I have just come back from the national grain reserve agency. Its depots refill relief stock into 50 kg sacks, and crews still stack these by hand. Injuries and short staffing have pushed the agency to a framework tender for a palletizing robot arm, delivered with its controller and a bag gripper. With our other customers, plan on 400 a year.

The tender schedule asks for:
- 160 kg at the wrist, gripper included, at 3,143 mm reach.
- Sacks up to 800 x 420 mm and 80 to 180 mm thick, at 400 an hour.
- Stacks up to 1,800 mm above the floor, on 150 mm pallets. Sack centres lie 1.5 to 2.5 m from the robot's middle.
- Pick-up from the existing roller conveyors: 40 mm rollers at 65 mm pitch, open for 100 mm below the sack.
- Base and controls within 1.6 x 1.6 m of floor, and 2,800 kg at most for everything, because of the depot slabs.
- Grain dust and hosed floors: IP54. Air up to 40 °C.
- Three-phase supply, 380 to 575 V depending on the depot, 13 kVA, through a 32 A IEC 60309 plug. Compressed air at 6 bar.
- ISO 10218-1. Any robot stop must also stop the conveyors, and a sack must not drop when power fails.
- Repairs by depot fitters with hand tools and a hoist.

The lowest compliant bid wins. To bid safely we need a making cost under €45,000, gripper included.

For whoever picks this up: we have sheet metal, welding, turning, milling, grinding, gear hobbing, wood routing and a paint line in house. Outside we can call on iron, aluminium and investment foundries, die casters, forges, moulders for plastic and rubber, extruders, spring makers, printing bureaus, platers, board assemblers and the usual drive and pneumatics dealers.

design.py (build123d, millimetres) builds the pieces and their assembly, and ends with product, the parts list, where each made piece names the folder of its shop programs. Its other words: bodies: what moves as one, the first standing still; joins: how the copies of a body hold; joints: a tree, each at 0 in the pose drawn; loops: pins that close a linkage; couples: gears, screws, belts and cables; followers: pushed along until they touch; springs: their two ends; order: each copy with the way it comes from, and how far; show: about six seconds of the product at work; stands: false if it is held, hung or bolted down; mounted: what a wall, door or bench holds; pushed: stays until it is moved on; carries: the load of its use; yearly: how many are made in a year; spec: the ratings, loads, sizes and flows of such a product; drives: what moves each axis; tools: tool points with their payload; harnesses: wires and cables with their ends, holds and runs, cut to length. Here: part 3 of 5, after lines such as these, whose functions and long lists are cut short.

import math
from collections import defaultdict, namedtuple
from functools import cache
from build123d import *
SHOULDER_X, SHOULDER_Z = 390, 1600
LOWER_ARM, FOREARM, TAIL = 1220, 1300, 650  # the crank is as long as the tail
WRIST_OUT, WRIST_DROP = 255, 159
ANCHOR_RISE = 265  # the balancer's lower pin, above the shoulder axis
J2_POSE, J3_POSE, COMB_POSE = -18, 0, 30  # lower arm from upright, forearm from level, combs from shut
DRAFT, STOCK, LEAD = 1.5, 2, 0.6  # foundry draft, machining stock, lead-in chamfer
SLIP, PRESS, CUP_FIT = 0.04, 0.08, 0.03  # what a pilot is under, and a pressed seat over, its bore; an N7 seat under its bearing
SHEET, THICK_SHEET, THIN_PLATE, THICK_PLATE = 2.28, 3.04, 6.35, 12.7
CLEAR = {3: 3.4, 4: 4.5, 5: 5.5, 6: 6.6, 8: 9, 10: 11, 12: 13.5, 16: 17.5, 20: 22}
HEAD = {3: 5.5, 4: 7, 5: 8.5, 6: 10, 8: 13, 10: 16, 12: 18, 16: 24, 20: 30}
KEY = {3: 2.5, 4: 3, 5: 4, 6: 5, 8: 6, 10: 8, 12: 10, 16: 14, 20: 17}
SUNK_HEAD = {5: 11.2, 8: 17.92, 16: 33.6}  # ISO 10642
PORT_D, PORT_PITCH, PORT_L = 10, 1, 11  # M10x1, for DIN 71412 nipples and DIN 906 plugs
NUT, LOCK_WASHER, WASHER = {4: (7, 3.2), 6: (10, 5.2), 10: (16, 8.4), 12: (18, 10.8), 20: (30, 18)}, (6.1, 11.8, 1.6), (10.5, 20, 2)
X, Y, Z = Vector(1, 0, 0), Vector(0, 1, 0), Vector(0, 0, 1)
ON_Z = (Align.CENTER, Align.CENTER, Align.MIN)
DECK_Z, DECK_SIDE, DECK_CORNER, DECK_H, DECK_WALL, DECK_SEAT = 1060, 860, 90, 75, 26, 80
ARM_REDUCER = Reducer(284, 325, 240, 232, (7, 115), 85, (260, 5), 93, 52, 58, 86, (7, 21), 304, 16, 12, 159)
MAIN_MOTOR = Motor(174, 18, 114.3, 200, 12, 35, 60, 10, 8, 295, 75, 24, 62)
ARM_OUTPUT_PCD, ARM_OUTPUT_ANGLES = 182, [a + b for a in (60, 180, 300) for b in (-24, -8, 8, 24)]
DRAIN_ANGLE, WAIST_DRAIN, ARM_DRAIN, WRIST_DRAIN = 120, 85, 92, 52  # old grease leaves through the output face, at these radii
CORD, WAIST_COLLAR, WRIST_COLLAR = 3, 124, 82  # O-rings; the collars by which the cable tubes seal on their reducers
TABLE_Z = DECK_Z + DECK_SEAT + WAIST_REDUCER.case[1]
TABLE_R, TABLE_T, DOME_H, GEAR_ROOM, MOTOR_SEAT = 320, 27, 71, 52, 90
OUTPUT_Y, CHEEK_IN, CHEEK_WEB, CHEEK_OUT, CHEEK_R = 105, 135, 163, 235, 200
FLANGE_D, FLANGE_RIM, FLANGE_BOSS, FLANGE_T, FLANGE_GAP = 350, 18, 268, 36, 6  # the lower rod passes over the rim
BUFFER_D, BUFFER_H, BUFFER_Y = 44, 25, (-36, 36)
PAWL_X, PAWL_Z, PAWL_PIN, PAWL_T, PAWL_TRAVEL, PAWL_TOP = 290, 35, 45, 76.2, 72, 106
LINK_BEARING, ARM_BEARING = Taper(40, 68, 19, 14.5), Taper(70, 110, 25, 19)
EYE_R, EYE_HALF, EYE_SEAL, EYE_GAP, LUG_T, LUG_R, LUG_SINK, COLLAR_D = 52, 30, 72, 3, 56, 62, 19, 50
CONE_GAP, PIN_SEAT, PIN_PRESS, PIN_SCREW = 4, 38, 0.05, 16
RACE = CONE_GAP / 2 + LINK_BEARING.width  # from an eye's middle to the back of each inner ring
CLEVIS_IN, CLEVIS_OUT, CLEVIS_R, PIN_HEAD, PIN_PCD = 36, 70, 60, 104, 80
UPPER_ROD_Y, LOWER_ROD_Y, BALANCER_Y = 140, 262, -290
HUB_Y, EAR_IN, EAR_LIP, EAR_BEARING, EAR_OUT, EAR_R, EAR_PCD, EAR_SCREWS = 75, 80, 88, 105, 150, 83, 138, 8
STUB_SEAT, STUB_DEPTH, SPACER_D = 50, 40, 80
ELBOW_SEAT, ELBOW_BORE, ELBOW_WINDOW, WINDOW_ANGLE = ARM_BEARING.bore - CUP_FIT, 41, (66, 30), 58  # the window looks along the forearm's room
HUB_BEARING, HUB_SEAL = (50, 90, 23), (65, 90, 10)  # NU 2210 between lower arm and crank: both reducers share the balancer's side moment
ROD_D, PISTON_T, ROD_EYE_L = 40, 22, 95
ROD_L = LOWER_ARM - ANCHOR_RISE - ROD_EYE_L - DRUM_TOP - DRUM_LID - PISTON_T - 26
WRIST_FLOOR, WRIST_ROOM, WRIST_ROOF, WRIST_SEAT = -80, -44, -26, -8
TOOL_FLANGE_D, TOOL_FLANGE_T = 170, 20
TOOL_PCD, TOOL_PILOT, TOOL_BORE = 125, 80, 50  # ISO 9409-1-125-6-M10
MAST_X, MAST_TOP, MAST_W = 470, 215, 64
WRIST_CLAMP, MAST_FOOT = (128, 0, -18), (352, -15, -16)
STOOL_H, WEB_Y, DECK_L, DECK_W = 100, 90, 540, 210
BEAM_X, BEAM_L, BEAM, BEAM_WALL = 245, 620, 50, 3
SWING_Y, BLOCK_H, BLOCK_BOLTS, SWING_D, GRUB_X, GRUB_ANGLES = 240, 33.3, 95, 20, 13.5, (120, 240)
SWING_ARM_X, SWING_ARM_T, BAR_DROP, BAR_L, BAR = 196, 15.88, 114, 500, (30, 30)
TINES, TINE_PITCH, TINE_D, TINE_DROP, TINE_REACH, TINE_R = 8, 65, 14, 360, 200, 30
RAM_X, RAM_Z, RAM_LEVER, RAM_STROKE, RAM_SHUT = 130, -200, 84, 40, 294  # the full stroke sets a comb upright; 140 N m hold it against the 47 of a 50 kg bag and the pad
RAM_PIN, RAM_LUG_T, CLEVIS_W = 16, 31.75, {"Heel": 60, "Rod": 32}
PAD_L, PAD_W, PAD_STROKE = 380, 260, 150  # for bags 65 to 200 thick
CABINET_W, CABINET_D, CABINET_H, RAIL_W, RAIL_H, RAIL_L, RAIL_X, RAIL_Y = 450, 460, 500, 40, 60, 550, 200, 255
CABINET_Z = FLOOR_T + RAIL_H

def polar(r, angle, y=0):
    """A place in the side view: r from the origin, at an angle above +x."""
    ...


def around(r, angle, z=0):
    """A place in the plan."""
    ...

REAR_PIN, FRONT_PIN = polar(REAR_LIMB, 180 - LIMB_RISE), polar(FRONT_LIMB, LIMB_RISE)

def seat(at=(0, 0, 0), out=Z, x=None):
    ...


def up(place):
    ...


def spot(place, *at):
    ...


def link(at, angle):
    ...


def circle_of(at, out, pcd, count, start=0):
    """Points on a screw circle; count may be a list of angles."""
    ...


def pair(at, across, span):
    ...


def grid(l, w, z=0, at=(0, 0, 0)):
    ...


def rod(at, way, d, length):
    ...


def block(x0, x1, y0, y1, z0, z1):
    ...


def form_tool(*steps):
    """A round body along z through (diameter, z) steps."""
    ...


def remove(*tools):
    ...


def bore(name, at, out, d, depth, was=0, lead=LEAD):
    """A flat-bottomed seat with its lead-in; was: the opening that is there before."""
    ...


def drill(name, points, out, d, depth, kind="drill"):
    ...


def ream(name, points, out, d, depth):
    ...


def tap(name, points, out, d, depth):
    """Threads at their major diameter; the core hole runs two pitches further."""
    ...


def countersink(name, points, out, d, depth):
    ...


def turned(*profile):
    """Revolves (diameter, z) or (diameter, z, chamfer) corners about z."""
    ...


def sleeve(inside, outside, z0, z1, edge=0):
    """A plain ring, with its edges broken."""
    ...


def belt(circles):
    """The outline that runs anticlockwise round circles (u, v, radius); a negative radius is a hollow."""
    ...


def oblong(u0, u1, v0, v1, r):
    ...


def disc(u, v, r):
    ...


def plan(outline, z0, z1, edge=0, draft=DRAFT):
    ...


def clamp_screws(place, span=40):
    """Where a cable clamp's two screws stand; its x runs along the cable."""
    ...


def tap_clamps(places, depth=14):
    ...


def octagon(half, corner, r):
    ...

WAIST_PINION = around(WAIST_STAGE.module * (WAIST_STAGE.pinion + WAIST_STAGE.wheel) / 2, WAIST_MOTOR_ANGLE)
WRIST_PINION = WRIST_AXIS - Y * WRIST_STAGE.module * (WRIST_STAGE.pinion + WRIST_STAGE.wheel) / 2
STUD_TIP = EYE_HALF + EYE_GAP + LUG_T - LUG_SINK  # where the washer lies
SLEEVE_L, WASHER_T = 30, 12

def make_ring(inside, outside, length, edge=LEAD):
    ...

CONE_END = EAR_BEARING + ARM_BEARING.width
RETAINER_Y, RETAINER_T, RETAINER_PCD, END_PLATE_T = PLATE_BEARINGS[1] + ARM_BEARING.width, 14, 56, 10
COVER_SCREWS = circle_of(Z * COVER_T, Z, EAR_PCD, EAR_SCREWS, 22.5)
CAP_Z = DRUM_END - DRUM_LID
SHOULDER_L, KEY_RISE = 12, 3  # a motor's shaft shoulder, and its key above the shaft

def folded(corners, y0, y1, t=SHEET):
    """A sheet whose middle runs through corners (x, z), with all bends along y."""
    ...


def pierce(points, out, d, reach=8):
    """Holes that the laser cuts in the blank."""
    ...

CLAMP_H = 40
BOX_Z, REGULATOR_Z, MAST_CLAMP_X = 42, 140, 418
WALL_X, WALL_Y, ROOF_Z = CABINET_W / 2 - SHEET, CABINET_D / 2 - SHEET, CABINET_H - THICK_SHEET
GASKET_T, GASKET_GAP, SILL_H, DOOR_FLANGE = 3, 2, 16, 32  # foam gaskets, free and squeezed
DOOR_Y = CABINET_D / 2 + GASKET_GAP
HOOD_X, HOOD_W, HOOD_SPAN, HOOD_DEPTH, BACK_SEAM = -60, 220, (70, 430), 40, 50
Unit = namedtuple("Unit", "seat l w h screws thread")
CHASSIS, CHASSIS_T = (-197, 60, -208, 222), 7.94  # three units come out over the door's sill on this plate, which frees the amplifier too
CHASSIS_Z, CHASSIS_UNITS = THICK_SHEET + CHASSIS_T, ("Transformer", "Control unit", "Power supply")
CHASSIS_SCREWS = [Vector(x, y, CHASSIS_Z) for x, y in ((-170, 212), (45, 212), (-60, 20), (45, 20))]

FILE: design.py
UNITS = {"Transformer": Unit(seat((-70, -110, CHASSIS_Z)), 250, 190, 250, (170, 150), 8),
         "Control unit": Unit(seat((-135, 115, CHASSIS_Z)), 110, 170, 210, (60, 140), 5),
         "Power supply": Unit(seat((-10, 115, CHASSIS_Z)), 90, 130, 130, (60, 100), 5),
         "Servo amplifier": Unit(seat((WALL_X, 0, 160), -X, Y), 380, 270, 140, (340, 230), 6),
         "Contactor-1": Unit(seat((-10, -WALL_Y, 390), Y), 56, 90, 95, (40, 70), 5),
         "Contactor-2": Unit(seat((110, -WALL_Y, 390), Y), 56, 90, 95, (40, 70), 5),
         "Main switch": Unit(seat((-WALL_X, -90, 390), X, Y), 76, 100, 70, (56, 76), 5),
         "Battery box": Unit(seat((WALL_X, 150, 400), -X, Y), 80, 130, 42, (56, 100), 5),
         "Fan": Unit(seat((-128, -WALL_Y, 400), Y), 140, 140, 51, (124.5, 124.5), 4),
         **{f"Cell socket-{k + 1}": Unit(seat((60, y, ROOF_Z), -Z), 36, 36, 22, (26, 26), 3) for k, y in enumerate((130, 70, -60, 190))},  # pendant, fence, line stop, process I/O
         "Bus socket": Unit(seat((120, 130, ROOF_Z), -Z), 28, 28, 22, (20, 20), 3),
         "Air inlet": Unit(seat((CABINET_W / 2, -10, 345), X, Y), 50, 60, 40, (36, 44), 5),
         "Mains inlet": Unit(seat((-130, 10, CABINET_H)), 84, 84, 100, (66, 66), 5),
         "Braking resistor": Unit(seat((105, -CABINET_D / 2, 250), -Y), 140, 470, 200, (70, 420), 6),
         "Fan filter": Unit(seat((-95, -CABINET_D / 2, 370), -Y), 250, 250, 50, (230, 230), 4),
         "Hood filter": Unit(seat((HOOD_X, DOOR_Y + SHEET, 215), Y, -X), 204, 204, 18, (184, 184), 4),
         **{f"Door filter-{k + 1}": Unit(seat((134, DOOR_Y + SHEET, z), Y, -X), 120, 120, 18, (100, 100), 4) for k, z in enumerate((113, 235, 357))}}
DOOR_FILTERS, FILTER_RIM, LOUVRE, MAT_T = ("Hood filter", "Door filter-1", "Door filter-2", "Door filter-3"), 8, 8, 8
CELL_SOCKETS, RESISTOR_GLAND = [name for name in UNITS if name.startswith("Cell")], Vector(55, 100)
BOARD_SEAT, BOARD_L, BOARD_W, BOARD_T, STANDOFF = seat((-WALL_X, 120, 335), X, Y), 180, 120, 1.6, 10
BOARD_HOLES = [Vector(x, y) for x in (-85, 0, 85) for y in (-55, 55)]
BOARD_NETS = {"J1": "+24V_IN GND", "J2": "A0 A1 GND B1", "J3": "COIL2 GND CHECK1 CHECK2 COIL1 GND RESET CHECK1",
              "J4": "+24V GND A4 A5 B4 B5 A_TEACH RESET STOP_OK GUARD_OK TEACHING DRIVES_ON PENDANT XPENDANT", "J5": "+24V GND", "J6": "+24V GND BRAKES GND TOOL24V GND",
              "J7": "PENDANT24V GND A1 A2 B1 B2 A_TEACH A4 B_TEACH B4 PENDANT XPENDANT", "J8": "A0 RESET A2 A3 A4 A_TEACH B2 B4 B_TEACH"}
STOP_BUTTON, VENT_D, GUARD_T = Vector(-40, 170, CABINET_H), 134, 4
EARTHS = {"stud": seat((-WALL_X, 10, 400), X), "wall": seat((-WALL_X, 150, 440), X), "door": seat((-30, DOOR_Y, 395), -Y)}
ROBOT_SOCKETS = [Vector(CABINET_W / 2 + 14, y, 130) for y in (70, -70)]
TOOL_SOCKET, SOCKET_FIELD, FIELD_SEAT = Vector(CABINET_W / 2 + 14, 0, 190), (250, 124), seat((WALL_X - GASKET_GAP, 0, 153), X, Y)
CABINET_CLAMPS = [seat((CABINET_W / 2, p.Y, 440), X, Z) for p in ROBOT_SOCKETS]
DOOR_SCREWS = [Vector(s * (CABINET_W / 2 - 19), CABINET_D / 2, z) for s in (-1, 1) for z in (50, 250, 450)]
SILLS = [seat((0, CABINET_D / 2, z), -Y) for z in (THICK_SHEET + SILL_H / 2, ROOF_Z - SILL_H / 2)]
SILL_HOLES = [X * x for x in (-120, 0, 120)]
SEAL_SCREWS = DOOR_SCREWS + [spot(sill, p) for sill in SILLS for p in SILL_HOLES]
DOOR_HOOD_SCREWS = [Vector(HOOD_X + s * (HOOD_W / 2 + 13), DOOR_Y, z) for s in (-1, 1) for z in (100, 400)]
# The braking heat, up to 1.7 kW, stays outside in the resistor. Air comes in by the door's filters, passes the amplifier's fins and leaves by the fan's filter.
# Mats and louvres lose about 75 Pa; the fan then moves 190 cubic metres an hour: 11 K for the 0.7 kW of transformer, amplifier and supply


def unit_holes(*names):
    for name in names:
        unit = UNITS[name]
        pierce([(unit.seat * Pos(p)).position for p in grid(*unit.screws)], Plane(unit.seat).z_dir, CLEAR[unit.thread])


def filter_room(name, z0, z1, less=0):
    """The opening of a filter, inside its four screws."""
    return plan(octagon(UNITS[name].l / 2 - FILTER_RIM - less, 12, 3), z0, z1, 0, 0)


UPRIGHT = Rot(90, 0, 0)  # turns a folded sheet's y into the cabinet's z


def cabinet_wall(s):
    """A side with its share of the back, as the brake can't fold both sides on one sheet"""
    x, y = s * (WALL_X + SHEET / 2), WALL_Y + SHEET / 2
    folded([(x - s * DOOR_FLANGE, -y), (x, -y), (x, y), (BACK_SEAM, y)], THICK_SHEET, ROOF_Z)
    pierce([(UPRIGHT.inverse() * Pos(p)).position for p in DOOR_SCREWS if s * p.X > 0], Z, 6.4)  # for M5 clinch nuts


def make_switch_wall():
    with BuildPart() as wall:
        cabinet_wall(-1)
        with Locations(UPRIGHT.inverse()):
            unit_holes("Contactor-1", "Main switch", "Fan", "Fan filter")
            pierce([UNITS["Main switch"].seat.position], X, 46)
            pierce([(BOARD_SEAT * Pos(p)).position for p in BOARD_HOLES], X, CLEAR[3])
            pierce([EARTHS[name].position for name in ("stud", "wall")], X, CLEAR[6])
            pierce([UNITS["Fan"].seat.position], Y, VENT_D)
    return wall.part


def make_socket_wall():
    with BuildPart() as wall:
        cabinet_wall(1)
        with Locations(UPRIGHT.inverse()):
            unit_holes("Servo amplifier", "Contactor-2", "Battery box", "Air inlet", "Braking resistor")
            pierce([spot(UNITS["Braking resistor"].seat, RESISTOR_GLAND)], Y, 20.4)
            pierce([TOOL_SOCKET], X, 18, 20)
            pierce([p for place in CABINET_CLAMPS for p in clamp_screws(place)], X, CLEAR[6])
            remove(*[block(200, 240, p.Y - 38, p.Y + 38, p.Z - 23, p.Z + 23) for p in ROBOT_SOCKETS])
    return wall.part


def make_cabinet_floor():
    with BuildPart() as floor:
        with BuildSketch():
            RectangleRounded(CABINET_W, CABINET_D, 5)
        extrude(amount=THICK_SHEET)
        pierce([p - Z * CHASSIS_Z for p in CHASSIS_SCREWS], Z, 6.4)  # for M5 clinch nuts
    return floor.part


def make_chassis():
    with BuildPart() as chassis:
        extrude(Plane.XY.offset(THICK_SHEET) * oblong(*CHASSIS, 6), CHASSIS_T)
        drill("fixing screws", CHASSIS_SCREWS, Z, CLEAR[6], CHASSIS_T + 2)
        for unit in map(UNITS.get, CHASSIS_UNITS):
            countersink("unit screws", [spot(unit.seat, p) for p in grid(*unit.screws, -CHASSIS_T)], -Z, unit.thread, CHASSIS_T + 3)
    return chassis.part


def make_cabinet_roof():
    with BuildPart() as roof:
        with BuildSketch(Plane.XY.offset(ROOF_Z)):
            RectangleRounded(CABINET_W, CABINET_D, 5)
        extrude(amount=THICK_SHEET)
        unit_holes("Mains inlet", "Bus socket", *CELL_SOCKETS)
        pierce([UNITS[name].seat.position for name in CELL_SOCKETS], Z, 23.6)
        pierce([UNITS["Bus socket"].seat.position], Z, 16.4)
        pierce([UNITS["Mains inlet"].seat.position], Z, 66)
        pierce([STOP_BUTTON], Z, 22.4)  # IEC 60947-5-1 panel hole
    return roof.part


def make_cabinet_door():
    # screwed on, without hinges or lock
    x, y = CABINET_W / 2 + 3, DOOR_Y + SHEET / 2
    with BuildPart() as door:
        folded([(-x, 22 - y), (-x, -y), (x, -y), (x, 22 - y)], 0, CABINET_H)
        with Locations(UPRIGHT.inverse()):
            pierce([*SEAL_SCREWS, EARTHS["door"].position], Y, CLEAR[6])
            pierce(DOOR_HOOD_SCREWS, Y, CLEAR[4])
            unit_holes(*DOOR_FILTERS)
            remove(*[UNITS[name].seat * filter_room(name, -5, 5, 4) for name in DOOR_FILTERS])
    return door.part


def make_door_sill():
    """Welded in above and below the opening, so that the gasket has a land all round."""
    with BuildPart() as sill:
        with BuildSketch():
            Rectangle(2 * (WALL_X - DOOR_FLANGE) + SHEET, SILL_H)
        extrude(amount=SHEET)
        pierce(SILL_HOLES, Z, 6.4)  # for M5 clinch nuts
    return sill.part


def make_gasket(l, w, band, holes=()):
    """A frame of foam, drawn at its free thickness."""
    with BuildPart() as gasket:
        with BuildSketch():
            Rectangle(l, w)
            Rectangle(l - 2 * band, w - 2 * band, mode=Mode.SUBTRACT)
        extrude(amount=GASKET_T)
        if holes:
            pierce(holes, Z, CLEAR[5])
    return gasket.part


def make_door_gasket():
    return make_gasket(2 * DOOR_SCREWS[-1].X + SILL_H, ROOF_Z - THICK_SHEET, SILL_H, [(p.X, p.Z - CABINET_H / 2) for p in SEAL_SCREWS])


def make_filter(name):
    """Its louvres shed water downward, and bars behind the mat hold it in."""
    _, l, _, h, screws, thread = UNITS[name]
    back, half = h - LOUVRE - MAT_T, l / 2 - FILTER_RIM - 6
    with BuildPart() as housing:
        add(plan(oblong(-l / 2, l / 2, -l / 2, l / 2, 5), 0, h, 2, 0))
        remove(filter_room(name, back, h - LOUVRE), filter_room(name, 0, back, 4) - [block(-2, 2, -l, l, back - 2, back), block(-l, l, -2, 2, back - 2, back)])
        for x in (-half, 4):
            with BuildSketch(Plane.YZ.offset(x)):
                with Locations((0, h - LOUVRE)), GridLocations(12, 0, int(half / 6), 1):
                    Polygon((0, 0), (-8, LOUVRE), (1, LOUVRE), (9, 0), align=None)
            extrude(amount=half - 4, dir=X, mode=Mode.SUBTRACT)
        remove(*[rod(p, Z, thread, 14) for p in grid(*screws)])
    return housing.part


def make_filter_mat(name):
    with BuildPart() as mat:
        add(filter_room(name, UNITS[name].h - LOUVRE - MAT_T, UNITS[name].h - LOUVRE))
    return mat.part


def make_door_hood():
    x, y = HOOD_W / 2, DOOR_Y + 1.5 * SHEET
    with BuildPart() as hood:
        folded([(HOOD_X + u, -y - v) for u, v in ((-x - 20, 0), (-x, 0), (-x, HOOD_DEPTH), (x, HOOD_DEPTH), (x, 0), (x + 20, 0))], *HOOD_SPAN)
        with Locations(UPRIGHT.inverse()):
            pierce(DOOR_HOOD_SCREWS, Y, CLEAR[4])
    return hood.part


def box_tube(w, h, length, wall=BEAM_WALL):
    """Hollow section along x, about its middle."""
    section = oblong(-w / 2, w / 2, -h / 2, h / 2, 2 * wall) - oblong(wall - w / 2, w / 2 - wall, wall - h / 2, h / 2 - wall, wall)
    extrude(Plane.YZ * section, length / 2, both=True)


def tube_screws(points, h, d):
    """The heads pass the upper wall and bear on the lower one, so that the tube isn't crushed."""
    drill("heads", [p + Z * h / 2 for p in points], Z, HEAD[d] + 2, 4 * BEAM_WALL)
    drill("screws", [p - Z * h / 2 for p in points], -Z, CLEAR[d], 3 * BEAM_WALL)


def make_cabinet_rail():
    with BuildPart() as rail:
        box_tube(RAIL_W, RAIL_H, RAIL_L)
        tube_screws(pair((0, 0, 0), X, 2 * RAIL_Y), RAIL_H, 8)
    return rail.part


def make_stop_board():
    with BuildPart() as board:
        with BuildSketch():
            Rectangle(BOARD_L, BOARD_W)
            with Locations(BOARD_HOLES):
                Circle(1.6, mode=Mode.SUBTRACT)
        extrude(amount=BOARD_T)
    return board.part


def make_unit(name):
    """The outside of a bought unit of the controller, standing on its mounting face."""
    _, l, w, h, screws, thread = UNITS[name]
    with BuildPart() as unit:
        with BuildSketch():
            RectangleRounded(l, w, 4)
        extrude(amount=h)
        if name == "Transformer":
            remove(*[block(-l, l, s * 40, s * w, 20, h) for s in (1, -1)])
            add([plan(oblong(x - 39, x + 39, -85, 85, 25), 60, h - 50, 8, 0) for x in (-83, 0, 83)])  # coils
        elif name == "Servo amplifier":
            remove(*[block(x - 4, x + 4, -100, w, h - 30, h) for x in range(-160, 161, 20)])  # heat sink
            add([UNITS[name].seat.inverse() * block(WALL_X, p.X, p.Y - 37, p.Y + 37, p.Z - 22, p.Z + 22) for p in ROBOT_SOCKETS])
            add(UNITS[name].seat.inverse() * rod(TOOL_SOCKET, -X, 16, 20))
            with BuildSketch(Plane(UNITS[name].seat.inverse() * FIELD_SEAT)):  # the gasket's groove
                Rectangle(*(size + 1 for size in SOCKET_FIELD))
                Rectangle(*(size - 21 for size in SOCKET_FIELD), mode=Mode.SUBTRACT)
            extrude(amount=GASKET_GAP, mode=Mode.SUBTRACT)
        elif name == "Braking resistor":
            remove(block(-l, l, 45 - w / 2, w / 2 - 45, 0, 30))  # an air gap keeps its heat off the wall
            add(rod(RESISTOR_GLAND - Z * 10, Z, 20, 40))
            with Locations(Z * h), GridLocations(18, 110, 7, 4):  # the guard's slots
                Box(6, 90, 6, mode=Mode.SUBTRACT)
            with Locations(Z * (h + 30) / 2), GridLocations(18, w, 7, 2):
                Box(6, 6, h - 60, mode=Mode.SUBTRACT)
        elif name == "Bus socket":
            add(rod((0, 0, 0), -Z, 16, 16))
            remove(rod(Z * -8, -Z, 12, 8))
        elif name == "Main switch":
            add([rod((0, 0, 0), -Z, 44, 14), block(-6, 6, -21, 21, -34, -14)])  # handle
        elif name == "Fan":
            Hole(VENT_D / 2)
            Cylinder(28, h, align=ON_Z)
            with Locations(Z * h / 2), PolarLocations(47, 7):
                Box(44, 36, 2, rotation=(50, 0, 0))
        elif name == "Cell socket-1":
            add(rod((0, 0, 0), -Z, 23, 18))
            remove(rod(Z * -8, -Z, 18, 10))
        elif name == "Air inlet":
            add([rod((0, w / 2, h / 2), Y, 15, 12), form_tool((19, h), (19, h + 10), (12, h + 10), (12, h + 30))])  # push-in port and coupling plug
        elif name == "Mains inlet":  # IEC 60309, 32 A, 3P+E; its mouth looks back and a little down
            mouth, out = Vector(-l / 2 - 56, 0, 52), polar(1, 190)
            add([rod((0, 0, 0), -Z, 64, 25), rod(mouth, -out, 64, 70)])
            remove(rod(mouth, -out, 57, 45))
            add([rod(p, out, 6, 34) for p in circle_of(mouth - out * 45, out, 30, 4)])
        remove(*[rod(p, Z, thread, 14) for p in grid(*screws)])
    return unit.part


def make_stop_button():
    with BuildPart() as button:
        add(form_tool((22, -16), (22, 0), (29.5, 0), (29.5, 11), (22, 11), (22, 20), (40, 22), (40, 33), (30, 39)))
    return button.part


def make_stop_contacts():
    with BuildPart() as contacts:
        add(block(-20, 20, -16, 16, -THICK_SHEET - 45, -THICK_SHEET))
        remove(rod((0, 0, 0), -Z, 22, 18))
    return contacts.part


def make_fan_guard():
    fan = UNITS["Fan"]
    with BuildPart() as guard:
        with BuildSketch():
            RectangleRounded(fan.l, fan.w, 4)
            for r in range(VENT_D // 2, 10, -10):
                Circle(r, mode=Mode.SUBTRACT)
                Circle(r - 8.4)
            for turn in (45, 135):
                Rectangle(fan.l, 2, rotation=turn)
            with GridLocations(*fan.screws, 2, 2):
                Circle(CLEAR[4] / 2, mode=Mode.SUBTRACT)
        extrude(amount=GUARD_T)
    return guard.part


def make_clinch_nut():
    with BuildPart() as nut:
        turned((5, -0.9), (6.4, -0.9), (6.4, 0), (8.7, 0), (8.7, 2), (5, 2))
    return nut.part


def make_standoff():
    with BuildPart() as standoff:
        with BuildSketch():
            RegularPolygon(2.75, 6, major_radius=False)
            Circle(1.5, mode=Mode.SUBTRACT)
        extrude(amount=STANDOFF)
    return standoff.part


# ================================================================ gripper
TOOL_SCREWS = circle_of((0, 0, 0), Z, TOOL_PCD, 6, 30)
PAD_RAM, PAD_SCREWS, PAD_GUIDES = (93, 42, PAD_STROKE + 55), (78, 26), (-32, 32)
VALVES_X, VALVES, VALVE_SCREWS, TOOL_CLAMP_X = 235, (70, 150, 60), 136, 92


def make_mount_plate():
    with BuildPart() as plate:
        with BuildSketch():
            RectangleRounded(170, DECK_W, 10)
            Circle(30.1, mode=Mode.SUBTRACT)
        extrude(amount=THICK_PLATE)
        drill("flange screws", [p + Z * THICK_PLATE for p in TOOL_SCREWS], Z, CLEAR[10], THICK_PLATE + 2)
        ream("dowel", [(TOOL_PCD / 2, 0, THICK_PLATE)], Z, 10, THICK_PLATE + 2)
    return plate.part


def make_centring_ring():
    with BuildPart() as ring:
        turned((TOOL_BORE, -THICK_PLATE, 3), (59.8, -THICK_PLATE, LEAD), (59.8, 0), (TOOL_PILOT - SLIP, 0), (TOOL_PILOT - SLIP, 7.8, LEAD), (TOOL_BORE, 7.8))
    return ring.part


def make_gripper_web():
    high = STOOL_H - THICK_PLATE
    with BuildPart() as web:
        with BuildSketch():
            Polygon((-DECK_L / 2 + 10, 0), (DECK_L / 2 - 10, 0), (DECK_L / 2 - 10, 16), (85, high), (-85, high), (-DECK_L / 2 + 10, 16), align=None)
            with Locations((0, high / 2)):
                SlotOverall(150, 44, mode=Mode.SUBTRACT)
        extrude(amount=THIN_PLATE)
    return web.part


def make_gripper_deck():
    with BuildPart() as deck:
        with BuildSketch():
            RectangleRounded(DECK_L, DECK_W, 6)
            with Locations(TOOL_SCREWS):
                Circle(9.5, mode=Mode.SUBTRACT)  # the flange's screws and their key pass here
            with GridLocations(*PAD_SCREWS, 2, 2):
                Circle(CLEAR[6] / 2, mode=Mode.SUBTRACT)
        extrude(amount=THIN_PLATE)
        tap("valve island", pair((VALVES_X - 25, 0, THIN_PLATE), Y, VALVE_SCREWS), Z, 5, THIN_PLATE + 2)
        tap_clamps([seat((TOOL_CLAMP_X, 0, THIN_PLATE))], THIN_PLATE + 2)
    return deck.part


def make_end_beam():
    with BuildPart() as tube:
        box_tube(BEAM, BEAM, BEAM_L)
        tube_screws([p for x in (-SWING_Y, SWING_Y) for p in pair(X * x, X, BLOCK_BOLTS)], BEAM, 10)
    return tube.part


def make_ram_lug():
    high = -RAM_Z - STOOL_H - THIN_PLATE
    with BuildPart() as lug:
        with BuildSketch():
            Polygon((-16, 0), (16, 0), (26, high), (-26, high), align=None)
            Circle(16)
        extrude(amount=RAM_LUG_T)
        ream("pin", [Z * RAM_LUG_T], Z, RAM_PIN, RAM_LUG_T + 2)
    return lug.part


def make_swing_shaft():
    with BuildPart() as shaft:
        Cylinder(SWING_D / 2, DECK_L, rotation=(0, 90, 0))
    return shaft.part


def make_swing_arm():
    with BuildPart() as arm:
        with BuildSketch():
            edge = [(20, 0), (11, -52), (BAR[0] / 2, 8 - RAM_LEVER), (BAR[0] / 2, -BAR_DROP)]  # waisted for the cylinder's clevis
            Polygon(*[(-u, v) for u, v in edge], *reversed(edge), align=None)
            Circle(20)
        extrude(amount=SWING_ARM_T)
        ream("shaft", [Z * SWING_ARM_T], Z, SWING_D, SWING_ARM_T + 2)
        ream("ram pin", [(0, -RAM_LEVER, SWING_ARM_T)], Z, RAM_PIN, SWING_ARM_T + 2)
    return arm.part


TINE_X = [(k - (TINES - 1) / 2) * TINE_PITCH for k in range(TINES)]
TINE_TOP, TINE_THREAD, TINE_SCREW, TINE_PIN, TINE_HOLE, BAR_Z = BAR_DROP - 15, 21, 12, 4, 4.2, -BAR_DROP - BAR[1] / 2
TINE_SOCKET = BAR_DROP + BAR[1] - TINE_TOP - TINE_THREAD  # the plain shank takes the bending here: 100 MPa under 27 N m


def make_comb_bar():
    with BuildPart() as bar:
        Box(BAR_L, *BAR)
        drill("tines", [(x, 0, BAR[1] / 2) for x in TINE_X], Z, TINE_SCREW + 0.2, BAR[1] + 2)
        for x in TINE_X:
            bore("tine socket", (x, 0, -BAR[1] / 2), -Z, TINE_D + 0.2, TINE_SOCKET, lead=0)
        drill("cross pins", [(x, BAR[0] / 2, 0) for x in TINE_X], Y, TINE_PIN, BAR[0] + 2)
    return bar.part


def make_tine():
    with BuildPart() as tine:
        with BuildLine():
            FilletPolyline((0, 0, -TINE_TOP), (0, 0, -TINE_DROP), (0, TINE_REACH, -TINE_DROP), radius=TINE_R)
        with BuildSketch(Plane.XY.offset(-TINE_TOP)):
            Circle(TINE_D / 2)
        sweep()
        remove(rod(Z * -TINE_TOP, -Z, 2 * TINE_D, TINE_THREAD) - rod(Z * -TINE_TOP, -Z, TINE_SCREW, TINE_THREAD))
        pierce([Z * BAR_Z], Y, TINE_HOLE)  # a cross pin keeps it from turning
    return tine.part


def make_bag_pad():
    with BuildPart() as pad:
        folded([(-PAD_W / 2, 16), (-PAD_W / 2 + 18, -THICK_SHEET / 2), (PAD_W / 2 - 18, -THICK_SHEET / 2), (PAD_W / 2, 16)], -PAD_L / 2, PAD_L / 2, THICK_SHEET)
        pierce(grid(*reversed(PAD_SCREWS)), Z, CLEAR[6])
    return pad.part


RAM_PORTS, RAM_SENSOR, RAM_SIDE = (52, 173), 92, 50  # the sensor stands where the piston's middle does when the comb is shut

def make_ram_barrel():
    """ISO 15552 cylinder of 63 bore with its rear clevis, push-in fittings and position sensor; the pin lies along x at the origin."""
    half = CLEVIS_W["Heel"] / 2
    with BuildPart() as barrel:
        add([plan(oblong(-37.5, 37.5, -37.5, 37.5, 8), z, z + 40, 0, 0) for z in (32, 153)])
        add([plan(oblong(-35, 35, -35, 35, 10), 72, 153, 0, 0), block(-half, half, -16, 16, 0, 32), rod(X * -half, X, 32, 2 * half), rod(Z * 193, Z, 45, 26)])
        add([rod((RAM_SIDE, 0, z), -X, 14, 16) for z in (*RAM_PORTS, RAM_SENSOR)])
        remove(block(-16.1, 16.1, -20, 20, -20, 24), rod(X * -40, X, RAM_PIN, 80), rod(Z * 72, Z, 63, 81), rod(Z * 150, Z, 20.2, 80))
    return barrel.part


def make_ram_rod():
    """Piston, rod and ISO 8140 clevis, drawn right in."""
    half = CLEVIS_W["Rod"] / 2
    with BuildPart() as ram:
        add(form_tool((62.8, 72), (62.8, 153 - RAM_STROKE), (20, 153 - RAM_STROKE), (20, RAM_SHUT - 64), (26, RAM_SHUT - 64), (26, RAM_SHUT - 44)))
        add(block(-half, half, -half, half, RAM_SHUT - 44, RAM_SHUT + 19))
        remove(block(-8.15, 8.15, -20, 20, RAM_SHUT - 32, RAM_SHUT + 20), rod((-20, 0, RAM_SHUT), X, RAM_PIN, 40))
    return ram.part


def make_clevis_pin(width):
    d, half = RAM_PIN - 0.06, width / 2
    with BuildPart() as pin:
        add(form_tool((d, -half - 5), (d, -half - 1.5), (12, -half - 1.5), (12, -half - 0.15), (d, -half - 0.15), (d, half), (22, half), (22, half + 3)))
    return pin.part


def make_pin_clip():
    with BuildPart() as clip:
        with BuildSketch():
            Circle(11.5)
            Circle(6, mode=Mode.SUBTRACT)
            Rectangle(14, 10.4, align=(Align.MIN, Align.CENTER), mode=Mode.SUBTRACT)
        extrude(amount=1.3)
    return clip.part


PAD_PORTS = [Vector(21, PAD_RAM[1] / 2 + 14, -z) for z in (30, 60)]


def make_pad_cylinder():
    """Guided cylinder; it hangs from z = 0."""
    l, w, h = PAD_RAM
    with BuildPart() as body:
        add(plan(oblong(-l / 2, l / 2, -w / 2, w / 2, 4), 0, -h, 0, 0))
        add([rod(p, -Y, 12, 14) for p in PAD_PORTS])
        remove(rod(Z * -20, -Z, 25, PAD_STROKE + 20), rod(Z * -100, -Z, 12.2, h), *[rod((x, 0, -6), -Z, 16.2, h) for x in PAD_GUIDES])
        remove(*[rod(p, -Z, 6, 13) for p in grid(*PAD_SCREWS)])
    return body.part


PAD_Z = -PAD_RAM[2] - 18


def make_pad_slide():
    l, w, h = PAD_RAM
    with BuildPart() as slide:
        add(plan(oblong(-l / 2, l / 2, -w / 2, w / 2, 4), PAD_Z, PAD_Z + 12, 0, 0))
        add([rod(Z * -20, -Z, 24.8, 20), rod(Z * -22, -Z, 12, h - 12), *[rod((x, 0, -8), -Z, 16, h + 2) for x in PAD_GUIDES]])
        remove(*[rod(p, Z, 6, 12) for p in grid(*PAD_SCREWS, PAD_Z)])
    return slide.part


def make_pillow_block():
    """UCP204 with its outer ring; the shaft runs along x through the origin, and the foot is above it."""
    with BuildPart() as housing:
        add([block(-19, 19, -63.5, 63.5, BLOCK_H - 14, BLOCK_H), rod(X * -13, X, 64, 26), block(-11, 11, -30, 30, 0, BLOCK_H)])
        remove(rod(X * -20, X, 28.3, 40), rod(X * -4.05, X, 36.1, 8.1), *[rod(X * s * 8.5, X * s, 44, 9) for s in (1, -1)])
        remove(*[plan(belt([(0, p.Y - 2.5, 6.5), (0, p.Y + 2.5, 6.5)]), 0, 40, 0, 0) for p in pair((0, 0, 0), Y, BLOCK_BOLTS)])
    return housing.part


GRUBS = [Rot(a, 0, 0) * Pos(GRUB_X, 0, SWING_D / 2) for a in GRUB_ANGLES]


def make_pillow_insert():
    """The inner ring with its row of balls."""
    with BuildPart() as ring:
        add([rod(X * -12.7, X, 28.2, 31), rod(X * -4, X, 36, 8)])
        remove(rod(X * -30, X, SWING_D, 60), *[place * rod(-Z, Z, 6, 9) for place in GRUBS])
    return ring.part


VALVE_PORTS = [Vector(VALVES[0] / 2 + 8, y, 22) for y in (-55, -33, -11, 11, 33, 55)]
VALVE_INPUTS = [Vector(VALVES[0] / 2 + 8, y, 46) for y in (-44, 44)]
VALVE_FEEDS = [Vector(-VALVES[0] / 2 - 4, y, 20) for y in (-9, 9)]


def make_valve_island():
    l, w, h = VALVES
    with BuildPart() as island:
        add([block(-l / 2, l / 2, -w / 2, w / 2, 0, 10), block(-l / 2, l / 2, -62, 62, 0, h)])
        remove(*[block(-l, l, y - 1, y + 1, h - 6, h) for y in (-21, 21)])
        add([*(rod(p, -X, 11, 9) for p in VALVE_PORTS + VALVE_INPUTS), *(rod(p, X, 14, 5) for p in VALVE_FEEDS)])
        remove(*[rod(p, Z, CLEAR[5], 10) for p in pair(X * -25, Y, VALVE_SCREWS)])
    return island.part


BOX_OUTLET, AIR_OUTLET = Vector(-46, 63, 50), Vector(0, 34, 62)


def make_junction_box():
    """It stands on its back, with its y upright."""
    with BuildPart() as case:
        add([plan(oblong(-70, 40, -55, 55, 8), 0, 66, 0, 0), plan(oblong(-71, 41, -56, 56, 9), 66, 82, 3, 0)])
        add([rod((0, 0, 0), -Z, 16, 12), rod(BOX_OUTLET, -Y, 16, 10)])
        remove(block(-66, 36, -51, 51, 14, 78), *[rod(p, Z, 5, 11) for p in pair((0, 0, 0), X, 44)])
    return case.part


def make_air_regulator():
    with BuildPart() as unit:
        add([plan(oblong(-28, 28, -22, 22, 5), 0, 84, 3, 0), rod(Z * 84, Z, 38, 44), rod((28, 0, 45), X, 42, 22)])  # body, knob and gauge
        add([rod((0, 0, 0), -Z, 15, 14), rod(AIR_OUTLET, -Y, 15, 14)])
        remove(*[rod(p, Z, 5, 11) for p in pair((0, 0, 0), X, 44)])
    return unit.part


# ================================================================ servo motors: flange face at z = 0, shaft toward -z, sockets on +x
MOTOR_SEAL_Z, MOTOR_SEAL_W = 3, 7  # the shaft seal's back and width; its lip looks toward the gear room's grease


def motor_sockets(m):
    return Vector(m.side / 2 + 16, 0, m.body - 45), Vector(0.42 * m.side + 14, 0, m.body + 0.22 * m.cap)


def motor_zones(m):
    """Ends of the winding, of the rear bearing and of the brake."""
    return 34, 0.68 * m.body, 0.72 * m.body, 0.72 * m.body + 14, m.body - 6


def o_ring_groove(d, z, out):
    remove(seat(Z * z, -out) * (rod((0, 0, 0), Z, d + 4, 0.8 * CORD) - rod((0, 0, 0), Z, d - 4, CORD)))


def make_motor_housing(m):
    _, wound, shield, behind, end = motor_zones(m)
    with BuildPart() as housing:
        add([plan(octagon(m.side / 2, 6, 3), 0, m.flange, 0, 0), plan(octagon(m.side / 2, 0.3 * m.side, 6), m.flange, m.body, 2, 0), rod((0, 0, 0), -Z, m.pilot - SLIP, 4)])
        add(rod(motor_sockets(m)[0], -X, m.plug + 4, 20))
        remove(rod(Z * MOTOR_SEAL_Z, -Z, m.seal, MOTOR_SEAL_W))
        remove(form_tool((m.shaft + 11, -4), (m.shaft + 11, 6), (m.shaft + 46, 6), (m.shaft + 46, 24), (m.side - 22, 24), (m.side - 22, shield), (m.shaft + 46, shield),
                         (m.shaft + 46, behind), (m.side - 30, behind), (m.side - 30, end), (16, end), (16, m.body)))
        remove(*[rod(p, Z, CLEAR[m.screw], m.flange) for p in circle_of((0, 0, 0), Z, m.pcd, 4, 45)])
        o_ring_groove(round(m.pilot) + 8, 0, -Z)
    return housing.part


def make_motor_stator(m):
    with BuildPart() as stator:
        sleeve(0.55 * m.side + 1.5, m.side - 22, *motor_zones(m)[:2])
    return stator.part


def make_motor_rotor(m):
    start, wound, _, _, end = motor_zones(m)
    journal = m.shaft + 10
    with BuildPart() as rotor:
        add(form_tool((m.shaft - 2, -m.reach), (m.shaft, 1 - m.reach), (m.shaft, -SHOULDER_L), (journal, -SHOULDER_L), (journal, start), (0.55 * m.side, start),
                      (0.55 * m.side, wound), (journal, wound), (journal, end - 1), (14, end - 1), (14, m.body + 18)))
        add(block(0, m.shaft / 2 + KEY_RISE, -m.key / 2, m.key / 2, 3 - m.reach, -SHOULDER_L - 3))
        remove(rod(Z * -m.reach, Z, m.tap, 25))
    return rotor.part


def make_motor_bearing(m):
    return make_ring(m.shaft + 10.06, m.shaft + 46, 14, 1)


def make_motor_seal(m):
    return make_seal(m.shaft + 10, m.seal, MOTOR_SEAL_W)


def make_motor_brake(m):
    with BuildPart() as brake:
        sleeve(m.shaft + 11, m.side - 30, motor_zones(m)[3] + 2, motor_zones(m)[4])
    return brake.part


def make_motor_encoder(m):
    with BuildPart() as encoder:
        turned((14.2, m.body), (0.45 * m.side, m.body), (0.45 * m.side, m.body + 0.6 * m.cap), (0, m.body + 0.6 * m.cap), (0, m.body + 20), (14.2, m.body + 20))
    return encoder.part


def make_motor_cap(m):
    with BuildPart() as cap:
        add([plan(octagon(0.42 * m.side, 0.22 * m.side, 14), m.body, m.body + 0.5 * m.cap, 6), plan(disc(0, 0, 0.29 * m.side), m.body + 5, m.body + m.cap, 8, 4)])
        add(rod(motor_sockets(m)[1], -X, 16, 20))
        remove(rod(Z * m.body, Z, 0.45 * m.side + 2, m.cap - 6))
    return cap.part


# ================================================================ cycloidal reducers: output face at z = 0
CRANK_ANGLES, DISC_LEVELS, BEARING_LEVELS = (0, 120, 240), (0.35, 0.53), (0.2, 0.72)


def make_reducer_case(r):
    low, top = r.case
    with BuildPart() as case:
        add([rod(Z * low, Z, r.body - SLIP, top - low), rod(Z * r.seat, Z, r.flange, top - r.seat), rod(Z * top, Z, r.pilot[0] - SLIP, r.pilot[1])])
        Hole(r.bore / 2)
        with Locations(Z * 0.35 * r.length), PolarLocations(r.bore / 2, 40):
            Cylinder(3, 0.35 * r.length, align=ON_Z)  # ring pins
        holes = circle_of(Z * low, Z, r.pcd, r.screws)
        remove(*[rod(p, Z, CLEAR[r.screw], top) for p in holes])
        if r.body == r.flange:
            remove(*[rod(p, Z, HEAD[r.screw] + 2, r.seat - low) for p in holes])
        o_ring_groove(r.pilot[0] + 6, top, Z)
    return case.part


def carrier_posts(r, play, z0, z1):
    """The three posts that join the carrier's flanges through the discs."""
    outer = r.output / 2 - 11
    section = Face(Wire.make_polygon([(x, 0, z) for x, z in ((0.7 * outer - play, z0), (outer + play, z0), (outer + play, z1), (0.7 * outer - play, z1))]))
    return [Rot(0, 0, a + 29 - play) * Solid.revolve(section, 62 + 2 * play, Axis.Z) for a in CRANK_ANGLES]


def make_reducer_carrier(r, dowel, stage=None, output=None, drain=0):
    with BuildPart() as carrier:
        add(form_tool((r.output - SLIP, 0), (r.output - SLIP, 0.2 * r.length - 0.05), (r.output - 20, 0.2 * r.length - 0.05), (r.output - 20, 0.33 * r.length)))
        add(form_tool((r.output - 20, 0.72 * r.length), (r.output - 20, 0.85 * r.length + 0.05), (r.output, 0.85 * r.length + 0.05), (r.output, r.length)))
        add(carrier_posts(r, 0, 0.3 * r.length, 0.75 * r.length))
        Hole(r.hollow / 2)
        remove(*[rod(around(r.crank, a, min(r.gears[0], 0.33 * r.length)), Z, 0.3 * r.planet, r.length) for a in CRANK_ANGLES])
        if stage:
            remove(rod(Z * 0.7 * r.length, Z, stage.sleeve[1] + 0.06, r.length), rod(Z * (0.78 * r.length - 0.03), Z, stage.sleeve[1] + 12.06, 0.14 * r.length + 0.06))
            remove(*[rod(p, Z, output[2], 0.33 * r.length) for p in circle_of((0, 0, 0), Z, *output[:2])])
            o_ring_groove(r.hollow + 10, 0, -Z)
            remove(rod(around(drain, DRAIN_ANGLE), Z, 8, 0.34 * r.length))
        else:
            remove(*[rod(around(r.crank, a), Z, r.planet + 3, r.gears[1] + 1) for a in CRANK_ANGLES])
            remove(*[rod(p, Z, CLEAR[16], r.length) for p in circle_of((0, 0, 0), Z, ARM_OUTPUT_PCD, ARM_OUTPUT_ANGLES)])
        o_ring_groove(r.output - 10, 0, -Z)
        remove(rod(X * dowel[0], Z, dowel[1], dowel[1] + 2))
    return carrier.part


def make_reducer_disc(r):
    with BuildPart() as wheel:
        add(rod(X * 1.5, Z, r.bore - 10, 0.17 * r.length))
        Hole(r.hollow / 2 + 3)
        remove(*carrier_posts(r, 2, -1, r.length), *[rod(around(r.crank, a), Z, 0.5 * r.planet, r.length) for a in CRANK_ANGLES])
    return wheel.part


def make_reducer_crank(r):
    low, high = min(r.gears[0], 0.33 * r.length), max(r.gears[1], r.length)
    with BuildPart() as crank:
        add([rod(Z * low, Z, 0.3 * r.planet, high - low), rod(Z * 0.35 * r.length, Z, 0.5 * r.planet, 0.35 * r.length), rod(Z * r.gears[0], Z, r.planet, r.gears[1] - r.gears[0])])
    return crank.part


def make_reducer_bearing(r):
    return make_ring(r.output - 19.94, r.bore, 0.13 * r.length, 1)


def make_reducer_seal(r):
    """Its lip is drawn free, a little into the carrier."""
    width = 0.2 * r.length - r.case[0] - 1
    with BuildPart() as seal:
        turned((r.output + 1, 0), (r.bore, 0), (r.bore, width), (r.output + 1, width), (r.output - 1.6, 0.75 * width), (r.output - 1.6, 0.25 * width))
    return seal.part


def make_input_sleeve(r, stage):
    """A hollow reducer's sun gear, with the flange for the centre gear."""
    inside, outside, flange = stage.sleeve
    sun = 2 * r.crank - r.planet - 1
    with BuildPart() as part:
        turned((inside, 0.72 * r.length), (outside, 0.72 * r.length), (outside, r.length + 0.05), (sun, r.length + 0.05), (sun, r.gears[1] + 1), (flange, r.gears[1] + 1),
               (flange, stage.seat), (stage.bore - SLIP, stage.seat), (stage.bore - SLIP, stage.seat + 8, LEAD), (inside, stage.seat + 8))
        sleeve(inside, outside + 12, 0.78 * r.length, 0.92 * r.length)  # its bearing
        remove(*[rod(p, -Z, stage.screw, stage.seat - r.gears[1] - 1) for p in circle_of(Z * stage.seat, Z, stage.pcd, 8)])
    return part.part


MOTOR_FACE = ARM_REDUCER.case[1] + FLANGE_T


def make_input_gear():
    r, m = ARM_REDUCER, MAIN_MOTOR
    end, top = MOTOR_FACE - m.reach - 1, MOTOR_FACE - SHOULDER_L
    with BuildPart() as gear:
        turned((CLEAR[m.tap], r.gears[0]), (2 * r.crank - r.planet - 1, r.gears[0], 1), (2 * r.crank - r.planet - 1, end - 8), (50, end - 8, 2), (50, top), (m.shaft, top),
               (m.shaft, end), (CLEAR[m.tap], end))
        remove(block(0, m.shaft / 2 + KEY_RISE + 0.3, -m.key / 2, m.key / 2, end, top))
    return gear.part


# ================================================================ standard parts
SEALS = {"Link seal": (COLLAR_D, EYE_SEAL, 8), "Ear seal": (SPACER_D, ARM_BEARING.od, 10), "Cover seal": (SPACER_D, 100, 10),
         "Waist tube seal": (100, 120, 12), "Wrist tube seal": (60, 80, 8), "Rod wiper": (ROD_D, 55, 8), "Hub seal": HUB_SEAL}
CLAMP_BORES = {"Trunk": 23, "Arm": 17, "Tool": 12}


def make_screw(d, length):
    with BuildPart() as screw:
        add(form_tool((0.88 * d, -length), (d, 0.06 * d - length), (d, 0), (HEAD[d], 0), (HEAD[d], 0.9 * d), (HEAD[d] - 0.2 * d, d)))
        with BuildSketch(Plane.XY.offset(d)):
            RegularPolygon(KEY[d] / 2, 6, major_radius=False)
        extrude(amount=-0.55 * d, mode=Mode.SUBTRACT)
    return screw.part


def make_sunk_screw(d, length):
    with BuildPart() as screw:
        add(form_tool((0.8 * d, -length), (d, 0.1 * d - length), (d, (d - SUNK_HEAD[d]) / 2), (SUNK_HEAD[d], 0)))
        with BuildSketch():
            RegularPolygon(round(0.62 * d) / 2, 6, major_radius=False)
        extrude(amount=-0.35 * d, mode=Mode.SUBTRACT)
    return screw.part


def make_nut(d):
    with BuildPart() as nut:
        with BuildSketch():
            RegularPolygon(NUT[d][0] / 2, 6, major_radius=False)
            Circle(d / 2, mode=Mode.SUBTRACT)
        extrude(amount=NUT[d][1])
    return nut.part


def make_round(d, z0, z1):
    """Studs, set screws and dowels."""
    with BuildPart() as pin:
        add(form_tool((d - 1, z0), (d, z0 + 0.5), (d, z1 - 0.5), (d - 1, z1)))
    return pin.part


def make_outer_ring(b):
    """Its back lies on z = 0."""
    with BuildPart() as ring:
        turned((b.od - 0.42 * (b.od - b.bore), 0), (b.od, 0, 0.8), (b.od, b.cup), (b.od - 0.16 * (b.od - b.bore), b.cup))
    return ring.part


def make_inner_ring(b):
    """With its rollers as one cone; its back lies on z = width."""
    wall = b.od - b.bore
    race = lambda z: b.od - (0.42 - 0.26 * z / b.cup) * wall - 0.08
    with BuildPart() as ring:
        turned((b.bore, 0), (b.bore + 0.25 * wall, 0), (b.bore + 0.25 * wall, 2.5), (race(1.5), 1.5), (race(b.cup), b.cup), (b.bore + 0.45 * wall, b.cup + 1.5),
               (b.bore + 0.45 * wall, b.width), (b.bore, b.width, 0.8))
    return ring.part


def make_hub_bearing_outer():
    """With its rollers as one ring."""
    d, od, w = HUB_BEARING
    with BuildPart() as ring:
        turned((od - 12, 0), (od, 0, 1), (od, w, 1), (od - 12, w), (od - 12, w - 4), (d + 9.56, w - 4), (d + 9.56, 4), (od - 12, 4))
    return ring.part


def make_hub_bearing_inner():
    return make_ring(HUB_BEARING[0], HUB_BEARING[0] + 9.5, HUB_BEARING[2], 1)


def make_seal(d, od, w):
    """DIN 3760 A; the air side lies on z = 0."""
    with BuildPart() as seal:
        turned((d + 4, 0), (od, 0), (od, w, 0.5), (od - 4, w), (od - 4, 0.3 * w), (d + 6, 0.3 * w), (d + 6, 0.9 * w), (d + 3, 0.9 * w), (d, 0.7 * w), (d, 0.6 * w))
    return seal.part


def make_o_ring(d):
    with BuildPart() as ring:
        Torus(d / 2, CORD / 2)
    return ring.part


def make_buffer():
    with BuildPart() as buffer:
        add(form_tool((10, -14), (10, 0), (BUFFER_D, 0), (BUFFER_D - 2, BUFFER_H - 3), (BUFFER_D - 8, BUFFER_H)))
    return buffer.part


def make_grease_nipple():
    with BuildPart() as nipple:
        add(form_tool((PORT_D, -5.5), (PORT_D, 0), (6, 0), (6, 3), (4.9, 4.4), (4.9, 5.8), (6.5, 6.8), (6.5, 7.9), (3.2, 10.5)))
        with BuildSketch():
            RegularPolygon(5.5, 6, major_radius=False)
        extrude(amount=3)
    return nipple.part


def make_grease_plug():
    with BuildPart() as plug:
        add(form_tool((PORT_D - 1, -8), (PORT_D, -7.5), (PORT_D, -0.5), (PORT_D - 1, 0)))
        with BuildSketch():
            RegularPolygon(2.5, 6, major_radius=False)
        extrude(amount=-4, mode=Mode.SUBTRACT)
    return plug.part


def make_eye_bolt():
    with BuildPart() as eye:
        add(form_tool((20, -30), (20, 0), (40, 0), (40, 6), (12, 14)))
        with Locations(Z * 35):
            Torus(28, 8, rotation=(90, 0, 0))
    return eye.part


def make_cable_clamp(d):
    """DIN 3015 block; the cable runs along x."""
    # its two halves, which are screwed shut over the laid cable, are drawn as one
    with BuildPart() as clamp:
        with BuildSketch():
            RectangleRounded(30, 54, 5)
            with GridLocations(0, 40, 1, 2):
                Circle(CLEAR[6] / 2, mode=Mode.SUBTRACT)
        extrude(amount=CLAMP_H)
        remove(seat(Z * CLAMP_H / 2, X) * form_tool((d + 4, -15), (d, -11), (d, 11), (d + 4, 15)))
    return clamp.part


# ================================================================ where the links stand
ARM_ANGLE = 90 - J2_POSE
SHOULDER = Vector(SHOULDER_X, 0, SHOULDER_Z)
ELBOW = SHOULDER + polar(LOWER_ARM, ARM_ANGLE)
WRIST = ELBOW + polar(FOREARM, J3_POSE)
CRANK_PIN, TAIL_PIN = SHOULDER + polar(TAIL, 180 + J3_POSE), ELBOW + polar(TAIL, 180 + J3_POSE)
TOOL = WRIST + Vector(WRIST_OUT, 0, -WRIST_DROP)
DRUM_PIN, ANCHOR = ELBOW + Y * BALANCER_Y, SHOULDER + Vector(0, BALANCER_Y, ANCHOR_RISE)
BALANCER_L = (ANCHOR - DRUM_PIN).length
PISTON_Z = BALANCER_L - ROD_EYE_L - ROD_L
SPRING_FITTED = CAP_Z - 4 - PISTON_Z
AT_DECK, AT_TURRET, AT_CABINET = Pos(Z * DECK_Z), Pos(Z * TABLE_Z), Pos(Z * CABINET_Z)
AT_ARM, AT_CRANK, AT_FOREARM = link(SHOULDER, ARM_ANGLE), link(SHOULDER, 180 + J3_POSE), link(ELBOW, J3_POSE)
AT_PLATE, AT_WRIST, AT_TOOL = Pos(ELBOW), Pos(WRIST), Pos(TOOL)
AT_ELBOW_SHAFT = AT_FOREARM * seat(out=Y, x=polar(1, WINDOW_ANGLE))
AT_LOWER_ROD, AT_UPPER_ROD = link(SHOULDER + REAR_PIN + Y * LOWER_ROD_Y, ARM_ANGLE), link(ELBOW + FRONT_PIN + Y * UPPER_ROD_Y, J3_POSE)
AT_BALANCER = seat(DRUM_PIN, ANCHOR - DRUM_PIN, Y.cross(ANCHOR - DRUM_PIN))
AT_WAIST_REDUCER, AT_WRIST_REDUCER = Pos(Z * (DECK_Z + DECK_SEAT)), Pos(TOOL + Z * TOOL_FLANGE_T)
AT_MOTOR = {"J1": AT_TURRET * Pos(WAIST_PINION + Z * MOTOR_SEAT), "J2": seat(SHOULDER + Y * (OUTPUT_Y + MOTOR_FACE), Y, -Z),
            "J3": seat(SHOULDER - Y * (OUTPUT_Y + MOTOR_FACE), -Y, -Z), "J4": AT_WRIST * Pos(WRIST_PINION + Z * WRIST_SEAT)}
AT_BOX, AT_REGULATOR = (AT_WRIST * seat((MAST_X, MAST_FOOT[1], z), X, Y) for z in (BOX_Z, REGULATOR_Z))
AT_VALVES, AT_PAD = AT_TOOL * Pos(VALVES_X, 0, -STOOL_H), AT_TOOL * Pos(Z * (-STOOL_H - THIN_PLATE))
AT_PAWL = AT_DECK * seat((PAWL_X, 0, DECK_H + PAWL_Z), -Y)
FLIP = Rot(180, 0, 0)

# ================================================================ assembly, step by step
# Screws are class 12.9. Those on moving links go in with thread locker, and all are torqued: a pin's end screw clamps its stack with 80 kN.
# The large links hang in a hoist until they are pinned. The wrist's stubs and the elbow shaft, which goes in chilled, are pressed by a ram
# that is screwed to the ear's cover holes, with the forearm wedged in its fork; the ram clocks the shaft by its screw holes.
PLACES, BODIES, JOINS, SCREWS, SUNK_SCREWS, O_RINGS, BENCH = defaultdict(list), defaultdict(list), [], {}, {}, {}, [[]]


def copy(piece, place, body):
    """Notes one more copy, and gives its name."""
    PLACES[piece].append(place)
    BODIES[body].append(f"{piece}-{len(PLACES[piece])}")
    return BODIES[body][-1]


def step(copies, way=None, travel=60, **how):
    BENCH[-1].append({"put": list(copies), **({"from": way, "travel": travel} if way is not None and BENCH[-1] else {}), **how})
    return copies


def put(piece, places, body, way=1, travel=60, join=None):
    """Fits copies from the side that their own z points to (way = -1: from the other), or from a given way."""
    places = places if isinstance(places, list) else [places]
    copies = step([copy(piece, p, body) for p in places], up(places[0]) * way if isinstance(way, int) else way, travel)
    JOINS.extend([name, *join] for name in copies if join)
    return copies[0]


def round_the_corner(*moves):
    """What was fitted last comes this further way, from its place outward."""
    last = BENCH[-1][-1]
    last["path"] = [last.pop("from") * last.pop("travel"), *moves]


def screws(d, length, place, points, body, out=Z, sunk=0):
    """Socket screws at points of a place; out is the way their heads face."""
    SCREWS[f"Screw M{d}x{length}"] = (d, length)
    put(f"Screw M{d}x{length}", [place * seat(p, out) for p in points], body, travel=length + sunk + 5)


def sunk_screws(d, length, place, points, body, out=Z):
    SUNK_SCREWS[f"Sunk screw M{d}x{length}"] = (d, length)
    put(f"Sunk screw M{d}x{length}", [place * seat(p, out) for p in points], body, travel=length + 15)


def grease_ports(nipples, plugs, body):
    """The plugs come out while grease is pumped in."""
    for piece, places in (("Grease nipple", nipples), ("Grease plug", plugs)):
        for place in places:
            put(piece, place, body, travel=15)


def o_ring(d, place, body):
    """An O-ring in the groove under the face at this place."""
    O_RINGS[f"O-ring {d - CORD}"] = d
    put(f"O-ring {d - CORD}", place * Pos(Z * -0.4 * CORD), body, travel=80)


def aside():
    """Starts a sub-assembly on the bench."""
    BENCH.append([])


def bring(name, way, travel):
    steps = BENCH.pop()
    first = not BENCH[-1]
    BENCH[-1].append({"group": name, "steps": steps})
    step(["@" + name], None if first else way, travel)


def taper_bearing(size, place, housing, outer_body, inner_body):
    rings = step([copy(f"{size} bearing cup", place, outer_body), copy(f"{size} bearing cone", place, inner_body)], up(place), 50)
    JOINS.append([rings[0], housing, "press"])


def fill_eye(at, housing, eye_body, pin_body, sealed):
    """Both bearings of a link's eye with their spacer, packed with grease for life, and its seals on the sides named."""
    for out in (Y, -Y):
        taper_bearing("Link", seat(at + out * (RACE - LINK_BEARING.width), out), housing, eye_body, pin_body)
        if out == Y:
            put("Cone spacer", seat(at + Y * CONE_GAP / 2, -Y), pin_body, travel=50)
    for out in sealed:
        put("Link seal", seat(at + out * (RACE + 8), -out), eye_body, -1, 20, (housing, "press"))


def close_pin(place, body):
    put("Pin washer", place, body, travel=25)
    sunk_screws(PIN_SCREW, 40, place, [Z * WASHER_T], body)


def pin_eye(at, out, housing, eye_body, lug, lug_body, washer=True):
    """An overhung pin through an eye into the lug on its side out."""
    place = seat(at, out)
    put("Stud pin", place, lug_body, -1, 100, (lug, "press"))
    if washer:
        close_pin(place * Pos(Z * STUD_TIP), lug_body)
    else:
        screws(PIN_SCREW, 45, place, [Z * (STUD_TIP + LUG_SINK + STOCK)], lug_body)
    put("Pivot cap", seat(at - out * EYE_HALF, -out), eye_body, travel=15, join=(housing, "press"))


def pin_fork(place, body, screw=20):
    put("Fork pin", place, body, travel=140)
    screws(8, screw, place, circle_of(Z * (CLEVIS_OUT + 6), Z, PIN_PCD, 4, 45), body)
    put("Fork sleeve", place * FLIP * Pos(Z * RACE), body)
    close_pin(place * FLIP * Pos(Z * (RACE + SLEEVE_L)), body)


def close_elbow_shaft(piece, place, thickness):
    put(piece, place, "forearm")
    screws(6, 20, place, circle_of(Z * thickness, Z, RETAINER_PCD, 6), "forearm")


def hang_ear(place, fork, fork_body, cover):
    """One side of the elbow or the wrist pivot, fitted from outside."""
    put("Ear seal", place * Pos(Z * EAR_LIP), fork_body, travel=170, join=(fork, "press"))
    back = place * Pos(Z * (EAR_BEARING + ARM_BEARING.width)) * FLIP
    rings = step([copy("Arm bearing cup", back, fork_body), copy("Arm bearing cone", back, "forearm")], up(place), 150)
    JOINS.append([rings[0], fork, "press"])
    face = place * Pos(Z * EAR_OUT)
    put("Bearing shim", back * FLIP, fork_body, travel=150)
    if cover == "Trunnion":
        close_elbow_shaft("Shaft end plate", AT_ELBOW_SHAFT * FLIP * Pos(Z * CONE_END), END_PLATE_T)
    put(cover, face, fork_body, travel=130)
    sunk = 0 if cover == "Trunnion" else 10
    screws(10, 30 - sunk, face, [p - Z * sunk for p in COVER_SCREWS], fork_body)
